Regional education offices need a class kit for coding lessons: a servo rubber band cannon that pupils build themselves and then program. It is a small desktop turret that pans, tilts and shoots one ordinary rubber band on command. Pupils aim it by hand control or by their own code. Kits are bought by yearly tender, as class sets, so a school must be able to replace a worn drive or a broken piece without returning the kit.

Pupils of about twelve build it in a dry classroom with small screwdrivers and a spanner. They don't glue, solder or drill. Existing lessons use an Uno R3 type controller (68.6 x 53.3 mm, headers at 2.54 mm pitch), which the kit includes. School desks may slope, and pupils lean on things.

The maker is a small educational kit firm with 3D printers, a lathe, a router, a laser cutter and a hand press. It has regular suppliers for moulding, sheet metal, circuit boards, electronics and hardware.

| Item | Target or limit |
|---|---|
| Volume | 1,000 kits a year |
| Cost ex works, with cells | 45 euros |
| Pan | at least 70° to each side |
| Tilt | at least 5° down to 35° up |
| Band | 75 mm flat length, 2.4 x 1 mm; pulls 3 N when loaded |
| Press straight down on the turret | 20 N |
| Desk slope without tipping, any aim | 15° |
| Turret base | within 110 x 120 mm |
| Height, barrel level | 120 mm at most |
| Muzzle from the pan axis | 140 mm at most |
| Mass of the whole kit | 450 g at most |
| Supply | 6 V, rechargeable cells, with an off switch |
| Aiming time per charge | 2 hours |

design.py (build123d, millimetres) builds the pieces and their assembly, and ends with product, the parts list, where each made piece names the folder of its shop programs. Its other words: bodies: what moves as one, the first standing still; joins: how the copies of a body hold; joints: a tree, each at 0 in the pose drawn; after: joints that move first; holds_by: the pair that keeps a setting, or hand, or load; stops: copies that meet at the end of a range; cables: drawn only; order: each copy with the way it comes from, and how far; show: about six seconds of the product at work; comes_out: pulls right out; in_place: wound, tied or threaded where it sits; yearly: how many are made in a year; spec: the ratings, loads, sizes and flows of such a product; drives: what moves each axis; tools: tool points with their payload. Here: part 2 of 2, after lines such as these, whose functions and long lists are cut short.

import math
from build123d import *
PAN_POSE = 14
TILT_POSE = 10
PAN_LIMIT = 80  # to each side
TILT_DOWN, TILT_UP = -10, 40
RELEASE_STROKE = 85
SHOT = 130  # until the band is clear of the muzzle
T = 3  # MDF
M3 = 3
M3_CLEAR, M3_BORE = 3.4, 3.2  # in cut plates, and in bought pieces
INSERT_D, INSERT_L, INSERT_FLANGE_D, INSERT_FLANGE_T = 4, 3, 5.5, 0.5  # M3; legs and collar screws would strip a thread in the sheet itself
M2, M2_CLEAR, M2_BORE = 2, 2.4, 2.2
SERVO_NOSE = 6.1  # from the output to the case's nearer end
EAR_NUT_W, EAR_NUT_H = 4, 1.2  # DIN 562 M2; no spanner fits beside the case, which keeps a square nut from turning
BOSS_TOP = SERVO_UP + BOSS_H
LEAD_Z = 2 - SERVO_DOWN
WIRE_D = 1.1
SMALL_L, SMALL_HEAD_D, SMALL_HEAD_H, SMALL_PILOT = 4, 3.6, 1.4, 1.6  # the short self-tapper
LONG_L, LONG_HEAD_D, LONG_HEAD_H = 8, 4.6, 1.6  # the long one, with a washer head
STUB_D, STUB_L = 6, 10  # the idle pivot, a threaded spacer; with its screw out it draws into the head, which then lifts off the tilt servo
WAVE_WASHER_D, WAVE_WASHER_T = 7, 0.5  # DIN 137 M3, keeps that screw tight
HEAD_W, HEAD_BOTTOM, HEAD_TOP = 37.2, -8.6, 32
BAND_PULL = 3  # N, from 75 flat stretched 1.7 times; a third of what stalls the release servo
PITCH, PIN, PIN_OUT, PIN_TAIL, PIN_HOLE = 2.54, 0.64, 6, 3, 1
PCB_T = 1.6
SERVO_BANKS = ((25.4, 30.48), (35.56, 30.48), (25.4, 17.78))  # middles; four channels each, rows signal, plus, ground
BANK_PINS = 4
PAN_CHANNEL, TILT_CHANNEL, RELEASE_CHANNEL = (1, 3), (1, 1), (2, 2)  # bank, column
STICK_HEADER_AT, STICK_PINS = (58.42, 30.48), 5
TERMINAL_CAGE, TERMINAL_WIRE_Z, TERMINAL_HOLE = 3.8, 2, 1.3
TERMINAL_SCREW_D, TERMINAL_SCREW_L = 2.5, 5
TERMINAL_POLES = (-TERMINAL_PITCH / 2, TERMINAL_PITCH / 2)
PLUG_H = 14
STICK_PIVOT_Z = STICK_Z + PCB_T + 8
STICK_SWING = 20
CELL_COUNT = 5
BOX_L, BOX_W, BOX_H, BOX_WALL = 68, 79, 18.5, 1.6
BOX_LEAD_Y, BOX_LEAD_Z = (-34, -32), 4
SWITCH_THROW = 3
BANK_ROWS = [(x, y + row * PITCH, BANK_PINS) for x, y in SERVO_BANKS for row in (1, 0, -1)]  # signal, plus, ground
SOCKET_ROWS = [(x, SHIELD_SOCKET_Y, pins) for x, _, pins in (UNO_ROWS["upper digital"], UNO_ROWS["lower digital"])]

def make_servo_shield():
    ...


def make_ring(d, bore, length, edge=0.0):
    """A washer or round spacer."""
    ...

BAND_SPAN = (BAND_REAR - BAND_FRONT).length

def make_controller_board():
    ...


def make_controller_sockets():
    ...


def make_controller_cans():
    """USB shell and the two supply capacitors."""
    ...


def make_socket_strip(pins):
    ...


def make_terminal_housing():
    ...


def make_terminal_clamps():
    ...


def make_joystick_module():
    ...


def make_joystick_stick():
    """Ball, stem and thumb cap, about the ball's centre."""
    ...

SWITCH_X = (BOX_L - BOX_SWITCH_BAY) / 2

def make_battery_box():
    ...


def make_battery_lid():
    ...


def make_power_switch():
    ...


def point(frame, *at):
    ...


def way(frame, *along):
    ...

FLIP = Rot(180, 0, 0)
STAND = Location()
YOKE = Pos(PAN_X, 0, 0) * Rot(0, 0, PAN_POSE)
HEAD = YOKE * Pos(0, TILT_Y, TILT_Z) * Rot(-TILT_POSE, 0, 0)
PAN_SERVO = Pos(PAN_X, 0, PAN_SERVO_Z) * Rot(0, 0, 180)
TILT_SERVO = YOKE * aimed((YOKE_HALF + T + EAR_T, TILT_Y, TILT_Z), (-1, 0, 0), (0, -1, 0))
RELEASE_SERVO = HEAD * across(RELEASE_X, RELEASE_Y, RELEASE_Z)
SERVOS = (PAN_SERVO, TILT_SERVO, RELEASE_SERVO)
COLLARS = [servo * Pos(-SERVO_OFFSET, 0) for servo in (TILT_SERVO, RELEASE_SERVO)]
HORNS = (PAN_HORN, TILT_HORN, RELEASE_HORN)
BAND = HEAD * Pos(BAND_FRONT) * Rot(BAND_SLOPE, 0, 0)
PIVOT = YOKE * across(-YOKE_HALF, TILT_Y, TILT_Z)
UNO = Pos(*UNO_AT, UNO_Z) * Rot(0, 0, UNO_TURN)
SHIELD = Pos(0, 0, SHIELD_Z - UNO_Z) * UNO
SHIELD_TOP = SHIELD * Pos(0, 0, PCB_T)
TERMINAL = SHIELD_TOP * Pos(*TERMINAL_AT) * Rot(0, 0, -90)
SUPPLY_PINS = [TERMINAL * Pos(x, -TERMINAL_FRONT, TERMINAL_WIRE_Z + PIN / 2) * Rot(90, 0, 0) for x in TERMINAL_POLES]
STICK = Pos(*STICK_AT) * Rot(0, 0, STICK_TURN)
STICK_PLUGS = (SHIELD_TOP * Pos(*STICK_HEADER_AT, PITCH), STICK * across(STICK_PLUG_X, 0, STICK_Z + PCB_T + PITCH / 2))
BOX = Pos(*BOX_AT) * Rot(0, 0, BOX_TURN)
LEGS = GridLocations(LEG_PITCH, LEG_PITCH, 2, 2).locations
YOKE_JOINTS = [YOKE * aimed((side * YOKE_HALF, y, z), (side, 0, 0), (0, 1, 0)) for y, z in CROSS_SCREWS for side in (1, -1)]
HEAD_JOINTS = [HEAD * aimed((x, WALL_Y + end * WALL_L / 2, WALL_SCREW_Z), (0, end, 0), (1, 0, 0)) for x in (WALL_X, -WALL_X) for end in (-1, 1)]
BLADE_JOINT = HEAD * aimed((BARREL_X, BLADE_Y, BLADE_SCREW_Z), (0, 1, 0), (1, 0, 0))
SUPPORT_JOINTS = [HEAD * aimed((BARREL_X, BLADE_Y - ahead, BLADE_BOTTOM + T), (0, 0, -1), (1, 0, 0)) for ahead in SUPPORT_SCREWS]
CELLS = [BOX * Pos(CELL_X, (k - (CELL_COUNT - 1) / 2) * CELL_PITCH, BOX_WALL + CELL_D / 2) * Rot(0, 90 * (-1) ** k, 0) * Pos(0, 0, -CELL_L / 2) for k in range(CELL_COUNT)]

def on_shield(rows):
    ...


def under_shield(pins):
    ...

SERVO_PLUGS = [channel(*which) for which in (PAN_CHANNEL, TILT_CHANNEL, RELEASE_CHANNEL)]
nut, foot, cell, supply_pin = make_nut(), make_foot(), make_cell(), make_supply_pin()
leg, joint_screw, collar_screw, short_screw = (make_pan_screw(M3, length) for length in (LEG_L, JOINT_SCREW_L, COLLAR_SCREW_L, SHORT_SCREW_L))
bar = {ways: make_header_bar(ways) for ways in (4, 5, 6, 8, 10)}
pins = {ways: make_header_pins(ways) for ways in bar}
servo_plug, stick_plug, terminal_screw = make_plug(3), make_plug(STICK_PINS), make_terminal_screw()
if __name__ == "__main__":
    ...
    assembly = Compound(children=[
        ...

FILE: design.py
        PIVOT * FLIP * Pos(0, 0, T + WAVE_WASHER_T) * short_screw,  # Short screw-3
        PIVOT * FLIP * Pos(0, 0, T) * make_ring(WAVE_WASHER_D, M3_BORE, WAVE_WASHER_T),  # Wave washer-1
        PIVOT * make_ring(STUB_D, M3, STUB_L, 0.2),  # Pivot stub-1
        UNO * make_controller_board(),  # Controller board-1
        UNO * Pos(0, 0, PCB_T) * make_controller_sockets(),  # Controller sockets-1
        UNO * Pos(0, 0, PCB_T) * make_controller_cans(),  # Controller cans-1
        SHIELD * make_servo_shield(),  # Servo shield-1
        *[place * bar[10] for place in under_shield(10)],  # Ten-way bar
        *[place * pins[10] for place in under_shield(10)],  # Ten-way pins
        *[place * bar[8] for place in under_shield(8)],  # Eight-way bar
        *[place * pins[8] for place in under_shield(8)],  # Eight-way pins
        *[place * bar[6] for place in under_shield(6)],  # Six-way bar
        *[place * pins[6] for place in under_shield(6)],  # Six-way pins
        *[place * bar[4] for place in on_shield(BANK_ROWS[0::3] + BANK_ROWS[2::3])],  # Black bar
        *[place * pins[4] for place in on_shield(BANK_ROWS[0::3] + BANK_ROWS[2::3])],  # Black bar pins
        *[place * bar[4] for place in on_shield(BANK_ROWS[1::3])],  # Red bar
        *[place * pins[4] for place in on_shield(BANK_ROWS[1::3])],  # Red bar pins
        SHIELD_TOP * Pos(*STICK_HEADER_AT) * bar[5],  # Five-way bar-1
        SHIELD_TOP * Pos(*STICK_HEADER_AT) * pins[5],  # Five-way pins-1
        on_shield(SOCKET_ROWS)[0] * make_socket_strip(10),  # Ten-way socket-1
        on_shield(SOCKET_ROWS)[1] * make_socket_strip(8),  # Eight-way socket-1
        TERMINAL * make_terminal_housing(),  # Terminal housing-1
        TERMINAL * make_terminal_clamps(),  # Terminal clamps-1
        *[TERMINAL * Pos(x, 0, TERMINAL_WIRE_Z + PIN) * terminal_screw for x in TERMINAL_POLES],  # Terminal screw
        *[place * servo_plug for place in SERVO_PLUGS],  # Servo plug
        *[place * stick_plug for place in STICK_PLUGS],  # Joystick plug
        *[place * supply_pin for place in SUPPLY_PINS],  # Supply pin
        STICK * make_joystick_module(),  # Joystick module-1
        STICK * Pos(0, 0, STICK_PIVOT_Z) * make_joystick_stick(),  # Joystick stick-1
        BOX * make_battery_box(),  # Battery box-1
        BOX * make_battery_lid(),  # Battery lid-1
        BOX * Pos(SWITCH_X, -SWITCH_THROW / 2, BOX_H) * make_power_switch(),  # Power switch-1
        *[place * cell for place in CELLS],  # Cell
    ])


# ================================================================ wiring
# Rail VIN: five NiMH cells, 6 V behind about 0.45 ohm, through the box's switch, two leads, terminal J1 and F1, a 1.1 A resettable fuse against shorts and reversed cells.
# Aiming with a band on takes about 0.7 A, within the box's steady 1 A; all three servos starting at once take 2.1 A for some hundredths of a second.
# Rail VS: from VIN by a 3 A step-down converter, 5.5 V, and 4.6 V while all three servos start. Each servo has a resettable fuse of its own, and stalls at about 0.73 A.
# Rail 5V: from VIN, ahead of the converter, through a reservoir, a low-dropout regulator and a Schottky diode to the controller's 5 V pin; 4.7 V and 0.06 A for controller and joystick.
# With the cells down to 1.1 V and all three servos starting it still has 4.2 V; the controller needs 3.8.
# Stop: the box's switch cuts the servos; a USB lead keeps only the controller alive, as the diode shuts it off from the regulator. Each servo holds its own driver and potentiometer.
# In trials the band hangs on the servo's lever, with no sear or brake, and flies if the power fails: load while the lamp is lit, and unload before switching off.
# Pan servo: output D6, pan lead, fuse F2. Tilt servo: output D8, tilt lead, fuse F3. Each runs on 0.2 A; F2 and F3 hold 0.3 A and trip at 0.6.
# Release servo: output D3, release lead, fuse F4. It holds the band with pulses of 0.22 A mean and 0.41 A r.m.s.; F4 holds 0.5 A and trips at 1, so a stall need not trip it.
# Joystick: X on A3, Y on A4, fire switch on A5, with 5V and ground, by the five-wire lead.
SERVO_WIRES = ("#5a3a2c plastic", "#d02818 plastic", "#f58a1f plastic")  # ground, plus, signal
STICK_WIRES = ("#3a3a3a plastic", "#d02818 plastic", "#e8a060 plastic", "#8a8a8a plastic", "#a05a40 plastic")
SUPPLY_WIRES = ("#d02818 plastic", "black plastic")
# The free run of each lead: the body that it moves with, a place, and the way in which its wires lie side by side there.
# Servo leads are 250 long and hang in open loops, which keep the pull off their plugs; the farthest pose needs about 200. Spare length is left out
PAN_RUN = [("stand", (-19, 7, 13), (1, 0, 0)), ("stand", (-14, 30, 12), (1, 0, 0)), ("stand", (-16, 58, 18), (1, 0, 0)), ("stand", (-17, 80, 38), (1, -1, 0)),
           ("stand", (-10, 92, 53), (1, -2, 0)), ("stand", (0, 97, 54), (1, -2, 0))]
TILT_RUN = [("yoke", (45, -2, 62), (-1, -1, -2)), ("yoke", (55, -3, 55), (-1, -1, -1)), ("yoke", (60, 5, 47), (-1, -1, -2)), ("yoke", (50, 17, 36), (0, -1, -1)),
            ("yoke", (29, 34, 25), (-1, -2, -1)), ("yoke", (5, 49, 25), (-1, -1, -1)), ("yoke", (-8, 57, 45), (-1, 0, 0)), ("stand", (-7, 62, 66), (-1, 0, 0)),
            ("stand", (-1, 84, 68), (-2, 1, 0)), ("stand", (7, 98, 56), (-1, -1, 0))]
RELEASE_DROOP = [("head", (-44, 18, 79), (0, 1, 1)), ("stand", (-48, 27, 56), (-1, 1, 0)), ("stand", (-50, 37, 42), (-1, 0, 0)), ("stand", (-48, 47, 54), (-1, -1, 0))]
RELEASE_ARCHES = ([(-37, 57, 77), (-27, 73, 84), (-18, 87, 78), (-2, 105, 65), (9, 115, 50)],  # ground, plus and signal part here
                  [(-38, 53, 78), (-26, 71, 83), (-15, 87, 76), (2, 107, 61), (12, 116, 47)],
                  [(-50, 43, 86), (-39, 57, 94), (-26, 74, 90), (-15, 85, 79), (-4, 98, 62), (9, 108, 48)])
STICK_RUN = [("stand", (-15, 100, 41), (-2, -1, 0)), ("stand", (-32, 116, 36), (-1, -1, 0)), ("stand", (-62, 138, 26), (-1, -1, -1)), ("stand", (-82, 162, 14), (0, 0, -1)),
             ("stand", (-66, 172, 6), (0, 0, -1)), ("stand", (-48, 150, 5), (-1, 0, -1)), ("stand", (-41, 124, 5), (-1, 0, 0))]  # long enough to pick it up
SUPPLY_RUN = [("stand", (106, 137, 4), (1, 1, 0)), ("stand", (74, 152, 9), (0, 1, 0))]


def beside(run, lane):
    return [[body, list(Vector(at) + Vector(side).normalized() * lane * WIRE_D)] for body, at, side in run]


def servo_wire(body, servo, run, housing, lane):
    """From the servo's lead hole, over the run, down into its plug; lane is -1 for ground, 0 for plus and 1 for signal."""
    start = [body, point(servo, SERVO_NOSE - 1, lane * WIRE_D, LEAD_Z), way(servo, 1, 0, 0)]
    clear = [body, point(servo, SERVO_NOSE + 1, lane * WIRE_D, LEAD_Z), way(servo, 1, 0, 0)]
    end = ["stand", point(housing, lane * PITCH, 0, PLUG_H - 2), [0, 0, -1]]
    return {"d": WIRE_D, "finish": SERVO_WIRES[lane + 1], "through": [start, clear, *run, end]}


def stick_wire(lane):
    ends = [["stand", point(place, lane * PITCH, 0, PLUG_H - 2), way(place, 0, 0, sense)] for place, sense in zip(STICK_PLUGS, (1, -1))]
    return {"d": WIRE_D, "finish": STICK_WIRES[lane + 2], "through": [ends[0], *beside(STICK_RUN, lane), ends[1]]}


def supply_wire(pole):
    start = ["stand", point(BOX, BOX_L / 2 - 2, BOX_LEAD_Y[pole], BOX_LEAD_Z), way(BOX, 1, 0, 0)]
    end = ["stand", point(SUPPLY_PINS[pole], 0, 0, PLUG_H - 2), way(SUPPLY_PINS[pole], 0, 0, -1)]
    return {"d": 1.6, "finish": SUPPLY_WIRES[pole], "through": [start, *beside(SUPPLY_RUN, 1 - 2 * pole), end]}


# ================================================================ product
def copies(name, *numbers):
    return [f"{name}-{n}" for n in numbers]


def put(names, frame=STAND, side=(0, 0, 1), travel=20):
    return {"put": names, "from": way(frame, *side), "travel": travel}


def horn_nuts(n):
    """They are numbered after the nuts of the legs and the T-slots."""
    before = len([*LEGS, *LEGS, *YOKE_JOINTS, *HEAD_JOINTS, BLADE_JOINT, *SUPPORT_JOINTS])
    return copies("Nut", before + 2 * n - 1, before + 2 * n)


def on_horn(n):
    """What turns with the pan or tilt servo's output."""
    pair = (2 * n - 1, 2 * n)
    return [f"Servo output-{n}", f"Single horn-{n}", f"Horn plate-{n}", *copies("Long horn screw", *pair), *copies("Horn plate screw", *pair), *horn_nuts(n)]


def on_servo(n):
    """What fastens the tilt or release servo and its collar."""
    pair = (2 * n - 1, 2 * n)
    return [*copies("Collar screw", *pair), *copies("Collar spacer", *pair), *copies("Flanged insert", *[len(LEGS) + k for k in pair]),
            *[f"Ear {part}-{2 + k}" for part in ("bolt", "washer", "nut") for k in pair]]


def bolt_servo(n):
    """The servo goes through its plate's window, and two bolts clamp its ears."""
    place, pair, outside = SERVOS[n - 1], (2 * n - 1, 2 * n), (0, 0, -1)
    return [put(copies("Servo case", n) + copies("Servo output", n), place, outside), put(copies("Ear bolt", *pair), place, outside),
            put(copies("Ear washer", *pair), place), put(copies("Ear nut", *pair), place)]


def clamp_servo(n, wall):
    """Wall and collar each take an insert; the servo is bolted on, and the collar goes over its case."""
    place, upper, lower, outside = COLLARS[n - 1], 2 * n - 1, 2 * n, (0, 0, -1)
    return [{"put": [wall]}, put([f"Flanged insert-{len(LEGS) + lower}"], place), *bolt_servo(n + 1),
            put([f"Collar screw-{upper}"], place), put(copies("Collar spacer", upper, lower), place, outside),
            {"group": f"collar {n}", "steps": [{"put": copies("Servo collar", n)}, put([f"Flanged insert-{len(LEGS) + upper}"], place, outside)]},
            put([f"@collar {n}"], place, outside), put([f"Collar screw-{lower}"], place, outside)]


def horn_on(n, plate):
    """The horn is screwed to its horn plate, and this to the driven plate."""
    place, pair = HORNS[n - 1], (2 * n - 1, 2 * n)
    return [{"put": [plate]},
            {"group": f"horn {n}", "steps": [{"put": [f"Single horn-{n}"]}, put([f"Horn plate-{n}"], place), put([f"Long horn screw-{pair[0]}"], place)]},
            put([f"@horn {n}"], place), put(copies("Horn plate screw", *pair), place, (0, 0, -1)), put(horn_nuts(n), place)]


def wall_nut(n):
    """Lowered into the open head, and pushed sideways into its pocket in the left wall."""
    return {"put": [f"Nut-{n}"], "path": [way(HEAD, 3 * T, 0, 0), way(HEAD, 0, 0, HEAD_TOP)]}


def thread(male, d, pitch, start, end, x=0):
    """Along z; a negative pitch cuts its own thread."""
    return {"male": male, "d": d, "pitch": pitch, "from": [x, 0, start], "to": [x, 0, end]}


def header(name, ways, colour="black plastic"):
    bought = f"pin header 1x{ways}, 2.54 mm pitch, straight, {colour.split()[0]}, 3 A"
    return {name[0]: {"bought": bought, "material": "PA6-GF30", "finish": colour, "grams": 0.02 * ways},
            name[1]: {"bought": bought, "material": "brass", "finish": "tin", "grams": 0.04 * ways}}


PLATES = ("Base", "Deck", "Servo collar", "Horn plate", "Yoke floor", "Right cheek", "Left cheek", "Front cross plate", "Rear cross plate", "Head front plate",
          "Head rear plate", "Head right wall", "Head left wall", "Head floor", "Barrel blade", "Barrel support", "Trigger lever")
SERVO = "hobby servo micro 9 g, plastic gears, 0.15 N m, 4.8 to 6 V, with lead"
CONTROLLER = "Arduino Uno R3 compatible controller module, ATmega328P, 5 V"
TERMINAL_BLOCK = "terminal block, 2 poles, pcb 5.00 mm, 10 A"
JOYSTICK = "thumb joystick module KY-023, two 10k potentiometers and push switch, 5 V"
BATTERY = "battery holder 5 x AA with lid and slide switch, 6 V, 1 A steady"
LOWER_HEADERS = [(f"{size}-way bar-{n}", f"{size}-way pins-{n}") for size, n in (("Ten", 1), ("Eight", 1), ("Eight", 2), ("Six", 1))]
UPPER_HEADERS = [(f"{colour} bar-{n + 1}", f"{colour} bar pins-{n + 1}") for colour, count in (("Black", 6), ("Red", 3)) for n in range(count)] + [("Five-way bar-1", "Five-way pins-1")]
SOCKETS = ["Ten-way socket-1", "Eight-way socket-1"]
CONTROLLER_PARTS = ["Controller board-1", "Controller sockets-1", "Controller cans-1"]
TERMINAL_PARTS = ["Terminal housing-1", "Terminal clamps-1", *copies("Terminal screw", 1, 2)]
LEFT, RIGHT, FRONT, REAR, BELOW = (-1, 0, 0), (1, 0, 0), (0, -1, 0), (0, 1, 0), (0, 0, -1)
SERVO_RATING = {"rated": 0.05, "peak": 0.15, "speed": 500, "brake": False}

product = {
    "name": "Servo rubber band cannon kit",
    "yearly": 1000,
    "pieces": {
        **{name: {"folder": name.lower().replace(" ", "_"), "material": "MDF", "finish": "MDF"} for name in PLATES},
        "Servo shield": {"folder": "servo_shield", "material": "FR4", "finish": "#24406e plastic"},
        "Servo case": {"bought": SERVO, "material": "PC", "finish": "#1c4fc4 plastic", "grams": 8.6},
        "Servo output": {"bought": SERVO, "material": "acetal (POM)", "finish": "white plastic", "grams": 0.4},
        "Single horn": {"bought": "servo horn, one arm, 21 teeth, as supplied with the servo", "material": "PA6", "finish": "white plastic", "grams": 0.25},
        "Horn screw": {"bought": "self-tapping pan head screw 2 x 4, cross recess", "material": "steel", "finish": "zinc steel", "grams": 0.2,
                       "threads": [thread(True, M2, -0.6, 0, -SMALL_L)]},
        "Long horn screw": {"bought": "self-tapping washer head screw 2 x 8, cross recess", "material": "steel", "finish": "zinc steel", "grams": 0.3,
                            "threads": [thread(True, M2, -0.6, 0, -LONG_L)]},
        "Horn plate screw": {"bought": "ISO7045 M3x10"},
        "Lever washer": {"bought": "DIN137 M2"},
        "Ear bolt": {"bought": "ISO7045 M2x8"},
        "Ear washer": {"bought": "DIN137 M2"},
        "Ear nut": {"bought": "square nut M2, DIN 562", "material": "steel", "finish": "zinc steel", "grams": 0.12, "threads": [thread(False, M2, 0.4, 0, EAR_NUT_H)]},
        "Leg screw": {"bought": "ISO7045 M3x30"},
        "Joint screw": {"bought": "ISO7045 M3x12"},
        "Collar screw": {"bought": "ISO7045 M3x10"},
        "Short screw": {"bought": "ISO7045 M3x8"},
        "Nut": {"bought": "ISO4032 M3"},
        "Flanged insert": {"bought": "flanged knurled insert M3 x 3, outside 4, flange 5.5", "material": "brass", "finish": "nickel", "grams": 0.18,
                           "threads": [thread(False, M3, 0.5, INSERT_FLANGE_T, INSERT_FLANGE_T - INSERT_L)]},
        "Collar spacer": {"bought": "round spacer M3 x 2.5, bore 3.2, outside 6, nylon", "material": "PA6", "finish": "black plastic", "grams": 0.06},
        "Pivot stub": {"bought": "aluminium round spacer M3 x 10, threaded, outside 6", "material": "aluminium", "finish": "plain aluminium", "grams": 0.6,
                       "threads": [thread(False, M3, 0.5, 0, STUB_L)]},
        "Wave washer": {"bought": "DIN137 M3"},
        "Thrust washer": {"bought": "plastic washer M8, 8.4 x 16 x 1, thin, nylon", "material": "PA6", "finish": "white plastic", "grams": 0.17},
        "Foot": {"bought": "FOOT 10x3"},
        "Rubber band": {"bought": "rubber band, 75 flat, 2.4 x 1", "material": "rubber NR", "finish": "#ee4b22 rubber", "grams": 0.35},
        "Controller board": {"bought": CONTROLLER, "material": "FR4", "finish": "#24406e plastic", "grams": 13},
        "Controller sockets": {"bought": CONTROLLER, "material": "PBT-GF30", "finish": "black plastic", "grams": 8},
        "Controller cans": {"bought": CONTROLLER, "material": "steel", "finish": "nickel", "grams": 4},
        **header(("Ten-way bar", "Ten-way pins"), 10),
        **header(("Eight-way bar", "Eight-way pins"), 8),
        **header(("Six-way bar", "Six-way pins"), 6),
        **header(("Five-way bar", "Five-way pins"), STICK_PINS),
        **header(("Black bar", "Black bar pins"), BANK_PINS),
        **header(("Red bar", "Red bar pins"), BANK_PINS, "red plastic"),
        "Ten-way socket": {"bought": "socket strip 1x10, 2.54 mm pitch, 3 A", "material": "PBT-GF30", "finish": "black plastic", "grams": 0.43},
        "Eight-way socket": {"bought": "socket strip 1x8, 2.54 mm pitch, 3 A", "material": "PBT-GF30", "finish": "black plastic", "grams": 0.34},
        "Terminal housing": {"bought": TERMINAL_BLOCK, "material": "PA6", "finish": "#2f7be0 plastic", "grams": 0.5},
        "Terminal clamps": {"bought": TERMINAL_BLOCK, "material": "brass", "finish": "tin", "grams": 0.8, "threads": [thread(False, TERMINAL_SCREW_D, 0.45, 5.2, 6.4, x) for x in TERMINAL_POLES]},
        "Terminal screw": {"bought": TERMINAL_BLOCK, "material": "steel", "finish": "zinc steel", "grams": 0.2, "threads": [thread(True, TERMINAL_SCREW_D, 0.45, 0, TERMINAL_SCREW_L)]},
        "Servo plug": {"bought": "servo lead plug, 3 ways, 2.54 mm pitch, 3 A", "material": "PA6", "finish": "black plastic", "grams": 0.4},
        "Joystick plug": {"bought": "jumper lead plug, 5 ways, 2.54 mm pitch", "material": "PA6", "finish": "black plastic", "grams": 0.6},
        "Supply pin": {"bought": "jumper lead plug, one male pin, 3 A", "material": "PA6", "finish": "black plastic", "grams": 0.15},
        "Joystick module": {"bought": JOYSTICK, "material": "FR4", "finish": "#2a2d33 plastic", "grams": 8},
        "Joystick stick": {"bought": JOYSTICK, "material": "ABS", "finish": "black plastic", "grams": 2.5},
        "Battery box": {"bought": BATTERY, "material": "ABS", "finish": "black plastic", "grams": 35},
        "Battery lid": {"bought": BATTERY, "material": "ABS", "finish": "black plastic", "grams": 8},
        "Power switch": {"bought": BATTERY, "material": "ABS", "finish": "grey plastic", "grams": 0.1},
        "Cell": {"bought": "NiMH cell AA (HR6), 1.2 V, 2000 mAh", "material": "steel", "finish": "nickel", "grams": 26},
    },
    "bodies": {
        "stand": ["Base-1", "Deck-1"],
        "yoke": ["Yoke floor-1", "Right cheek-1", "Left cheek-1", "Front cross plate-1", "Rear cross plate-1", "Servo case-2", "Servo collar-1", "Pivot stub-1", "Wave washer-1",
                 "Short screw-3", *on_horn(1), *on_servo(1), *copies("Joint screw", 1, 2, 3, 4), *copies("Nut", 9, 10, 11, 12)],
        "head": ["Head front plate-1", "Head rear plate-1", "Head right wall-1", "Head left wall-1", "Head floor-1", "Barrel blade-1", "Barrel support-1", "Servo case-3",
                 "Servo collar-2", *on_horn(2), *on_servo(2), *copies("Joint screw", *range(5, 10)), *copies("Short screw", 1, 2), *copies("Nut", *range(13, 20))],
        "trigger": ["Trigger lever-1", "Servo output-3", "Single horn-3", *copies("Horn screw", 1, 2), "Lever washer-1"],
        "band": ["Rubber band-1"],
        "stick": ["Joystick stick-1"],
        "lid": ["Battery lid-1"],
        "switch": ["Power switch-1"],
    },
    "joins": [
        *[[name, "Base-1", "glue"] for name in copies("Foot", 1, 2, 3, 4)],  # self-adhesive
        *[[f"Flanged insert-{n}", plate, "press"] for n, plate in enumerate([*["Deck-1"] * len(LEGS), "Servo collar-1", "Right cheek-1", "Servo collar-2", "Head left wall-1"], 1)],
        *[[name, "Servo shield-1", "solder"] for name in [pins for _, pins in LOWER_HEADERS + UPPER_HEADERS] + SOCKETS + ["Terminal clamps-1"]],
        *[[bar, pins, "press"] for bar, pins in LOWER_HEADERS + UPPER_HEADERS],
        *[[pins, "Controller sockets-1", "press"] for _, pins in LOWER_HEADERS],
        *[[f"Servo plug-{n}", pins, "press"] for n, (bank, _) in enumerate((PAN_CHANNEL, TILT_CHANNEL, RELEASE_CHANNEL), 1)
          for pins in copies("Red bar pins", bank + 1) + copies("Black bar pins", bank + 1, bank + 1 + len(SERVO_BANKS))],
        ["Joystick plug-1", "Five-way pins-1", "press"],
        ["Joystick plug-2", "Joystick module-1", "press"],
    ],
    "joints": [
        {"name": "pan", "type": "hinge", "on": "stand", "moves": "yoke", "at": point(PAN_SERVO, 0, 0, BOSS_TOP), "axis": [0, 0, 1], "range": [-PAN_LIMIT - PAN_POSE, PAN_LIMIT - PAN_POSE]},
        {"name": "tilt", "type": "hinge", "on": "yoke", "moves": "head", "at": point(TILT_SERVO, 0, 0, BOSS_TOP), "axis": way(YOKE, *LEFT), "range": [TILT_DOWN - TILT_POSE, TILT_UP - TILT_POSE]},
        {"name": "release", "type": "hinge", "on": "head", "moves": "trigger", "at": point(RELEASE_SERVO, 0, 0, BOSS_TOP), "axis": way(HEAD, *RIGHT), "range": [0, RELEASE_STROKE]},
        {"name": "shot", "type": "slide", "on": "head", "moves": "band", "at": point(BAND, 0, 0, 0), "axis": way(HEAD, *FRONT), "range": [0, SHOT],
         "after": {"release": RELEASE_STROKE}, "comes_out": True, "holds_by": ["Rubber band-1", "Trigger lever-1"]},
        {"name": "stick", "type": "ball", "on": "stand", "moves": "stick", "at": point(STICK, 0, 0, STICK_PIVOT_Z), "axis": [0, 0, 1],
         "range": [-STICK_SWING, STICK_SWING], "holds_by": "hand"},
        {"name": "lid", "type": "slide", "on": "stand", "moves": "lid", "at": point(BOX, 0, 0, BOX_H), "axis": way(BOX, *LEFT), "range": [0, BOX_L], "comes_out": True},
        {"name": "power", "type": "slide", "on": "stand", "moves": "switch", "at": point(BOX, SWITCH_X, 0, BOX_H), "axis": way(BOX, *REAR), "range": [0, SWITCH_THROW],
         "holds_by": ["Power switch-1", "Battery box-1"]},
    ],
    "stops": [{"joint": "power", "at": at, "between": ["Power switch-1", "Battery box-1"]} for at in (0, SWITCH_THROW)] + [{"joint": "lid", "at": 0, "between": ["Battery lid-1", "Battery box-1"]}],
    "drives": [{"joint": joint, "by": [f"Servo case-{n}", f"Servo output-{n}"], **SERVO_RATING} for n, joint in enumerate(("pan", "tilt", "release"), 1)],
    "tools": [{"on": "Barrel blade-1", "at": point(BAND, 0, 0, 0), "payload_kg": 0.0004}],
    "cables": [
        *[servo_wire("stand", PAN_SERVO, beside(PAN_RUN, -lane), SERVO_PLUGS[0], lane) for lane in (-1, 0, 1)],
        *[servo_wire("yoke", TILT_SERVO, beside(TILT_RUN, lane), SERVO_PLUGS[1], lane) for lane in (-1, 0, 1)],
        *[servo_wire("head", RELEASE_SERVO, beside(RELEASE_DROOP, lane) + [["stand", at] for at in arch], SERVO_PLUGS[2], lane) for lane, arch in enumerate(RELEASE_ARCHES, -1)],
        *[stick_wire(lane) for lane in range(-2, 3)],
        *[supply_wire(pole) for pole in (0, 1)],
    ],
    "order": [
        {"put": ["Base-1"]},
        put(copies("Foot", 1, 2, 3, 4), side=BELOW),
        put(copies("Leg screw", 1, 2, 3, 4), side=BELOW, travel=35),
        put(copies("Nut", 1, 2, 3, 4), travel=30),
        put(copies("Nut", 5, 6, 7, 8), travel=10),
        {"group": "deck", "steps": [{"put": ["Deck-1"]}, put(copies("Flanged insert", 1, 2, 3, 4), travel=10), *bolt_servo(1)]},
        put(["@deck"], travel=30),  # with its nuts still slack, each leg is driven into its insert from below; the nuts are tightened last
        put(["Thrust washer-1"], travel=10),
        # The turret is built on its right cheek, which lies on its side, and goes on the stand closed. Each servo is driven to its middle before its horn goes on.
        {"group": "turret", "steps": [
            *clamp_servo(1, "Right cheek-1"),
            put(["Front cross plate-1"], YOKE, LEFT),
            put(["Nut-9"], YOKE, FRONT),
            put(["Joint screw-1"], YOKE, RIGHT),
            put(["Rear cross plate-1"], YOKE, LEFT),
            put(["Nut-11"], YOKE, REAR),
            put(["Joint screw-3"], YOKE, RIGHT),
            {"group": "head", "steps": [
                {"put": ["Barrel blade-1"]},
                put(["Barrel support-1"], HEAD, BELOW),
                put(copies("Nut", 18, 19), HEAD, RIGHT),
                put(copies("Short screw", 1, 2), HEAD, BELOW),
                put(["Head front plate-1"], HEAD, REAR),
                put(["Nut-17"], HEAD, RIGHT),
                put(["Joint screw-9"], HEAD, REAR),
                {"group": "right wall", "steps": horn_on(2, "Head right wall-1")},
                put(["@right wall"], HEAD, REAR),
                put(["Nut-13"], HEAD, RIGHT),
                put(["Joint screw-5"], HEAD, FRONT),
                {"group": "left wall", "steps": [
                    *clamp_servo(2, "Head left wall-1"),
                    {"group": "lever", "steps": [{"put": ["Trigger lever-1"]}, put(["Single horn-3"], HEAD, RIGHT), put(["Lever washer-1"], HEAD, RIGHT), put(["Horn screw-2"], HEAD, RIGHT)]},
                    put(["@lever"], HEAD, RIGHT),
                    put(["Horn screw-1"], HEAD, RIGHT)]},
                put(["@left wall"], HEAD, REAR, 50),
                wall_nut(15),
                put(["Joint screw-7"], HEAD, FRONT),
                put(["Head floor-1"], HEAD, REAR, 50),  # with the muzzle down it stands in its slot, between walls that are already tight
                put(["Head rear plate-1"], HEAD, REAR),
                put(["Nut-14"], HEAD, RIGHT),
                put(["Joint screw-6"], HEAD, REAR),
                wall_nut(16),
                put(["Joint screw-8"], HEAD, REAR)]},
            put(["@head"], HEAD, LEFT, 60),
            put(["Long horn screw-4"], HEAD, LEFT, 60),  # through the left wall's pivot hole
            {"group": "floor", "steps": horn_on(1, "Yoke floor-1")},
            put(["@floor"], YOKE, LEFT, 70),  # it stands in the cheek's slots, between the cross plates
            {"group": "left cheek", "steps": [
                {"put": ["Left cheek-1"]},
                put(["Wave washer-1"], YOKE, LEFT),
                put(["Short screw-3"], YOKE, LEFT),
                put(["Pivot stub-1"], YOKE, RIGHT)]},
            put(["@left cheek"], YOKE, LEFT),
            put(["Nut-10"], YOKE, FRONT),
            put(["Nut-12"], YOKE, REAR),
            put(copies("Joint screw", 2, 4), YOKE, LEFT)]},
        put(["@turret"]),
        put(["Long horn screw-2"], travel=70),  # down through the open head and its floor
        put(CONTROLLER_PARTS),
        {"group": "shield", "steps": [
            {"put": ["Servo shield-1"]},
            *[put(list(pair), side=BELOW) for pair in LOWER_HEADERS],
            *[put(list(pair)) for pair in UPPER_HEADERS],
            put(SOCKETS),
            put(TERMINAL_PARTS)]},
        put(["@shield"]),
        put([*copies("Servo plug", 1, 2, 3), "Joystick plug-1"]),
        put(["Joystick module-1", "Joystick stick-1"]),
        put(["Joystick plug-2"], STICK, RIGHT),
        put(["Battery box-1", "Power switch-1"]),
        put(copies("Cell", *range(1, CELL_COUNT + 1))),
        put(["Battery lid-1"], BOX, LEFT, BOX_L),
        put(copies("Supply pin", 1, 2), TERMINAL, FRONT),  # the terminal's screws are opened first and then tightened on them
        {"put": ["Rubber band-1"], "in_place": "opened"},  # hooked in the notch and stretched over the lever, once the servos are powered
    ],
    "show": [
        {"move": {"pan": -60, "tilt": -15, "stick.tilt": -15}, "seconds": 1.2},
        {"move": {"pan": 40, "tilt": 28, "stick.tilt": 15}, "seconds": 1.8},
        {"move": {"pan": 10, "tilt": 8, "stick.tilt": 0}, "seconds": 1},
        {"move": {"release": RELEASE_STROKE}, "seconds": 0.6},
        {"move": {"shot": SHOT}, "seconds": 0.4},
        {"move": {"release": 0}, "seconds": 0.8},
    ],
    "spec": {
        "grams": 360,
        "volts": 6,
        "loads": [{"on": "Trigger lever-1", "newtons": BAND_PULL, "way": way(BAND, *FRONT), "at": point(BAND, 0, BAND_SPAN, 0)},
                  {"on": "Barrel blade-1", "newtons": BAND_PULL, "way": way(BAND, *REAR), "at": point(BAND, 0, 0, 0)}],
    },
}
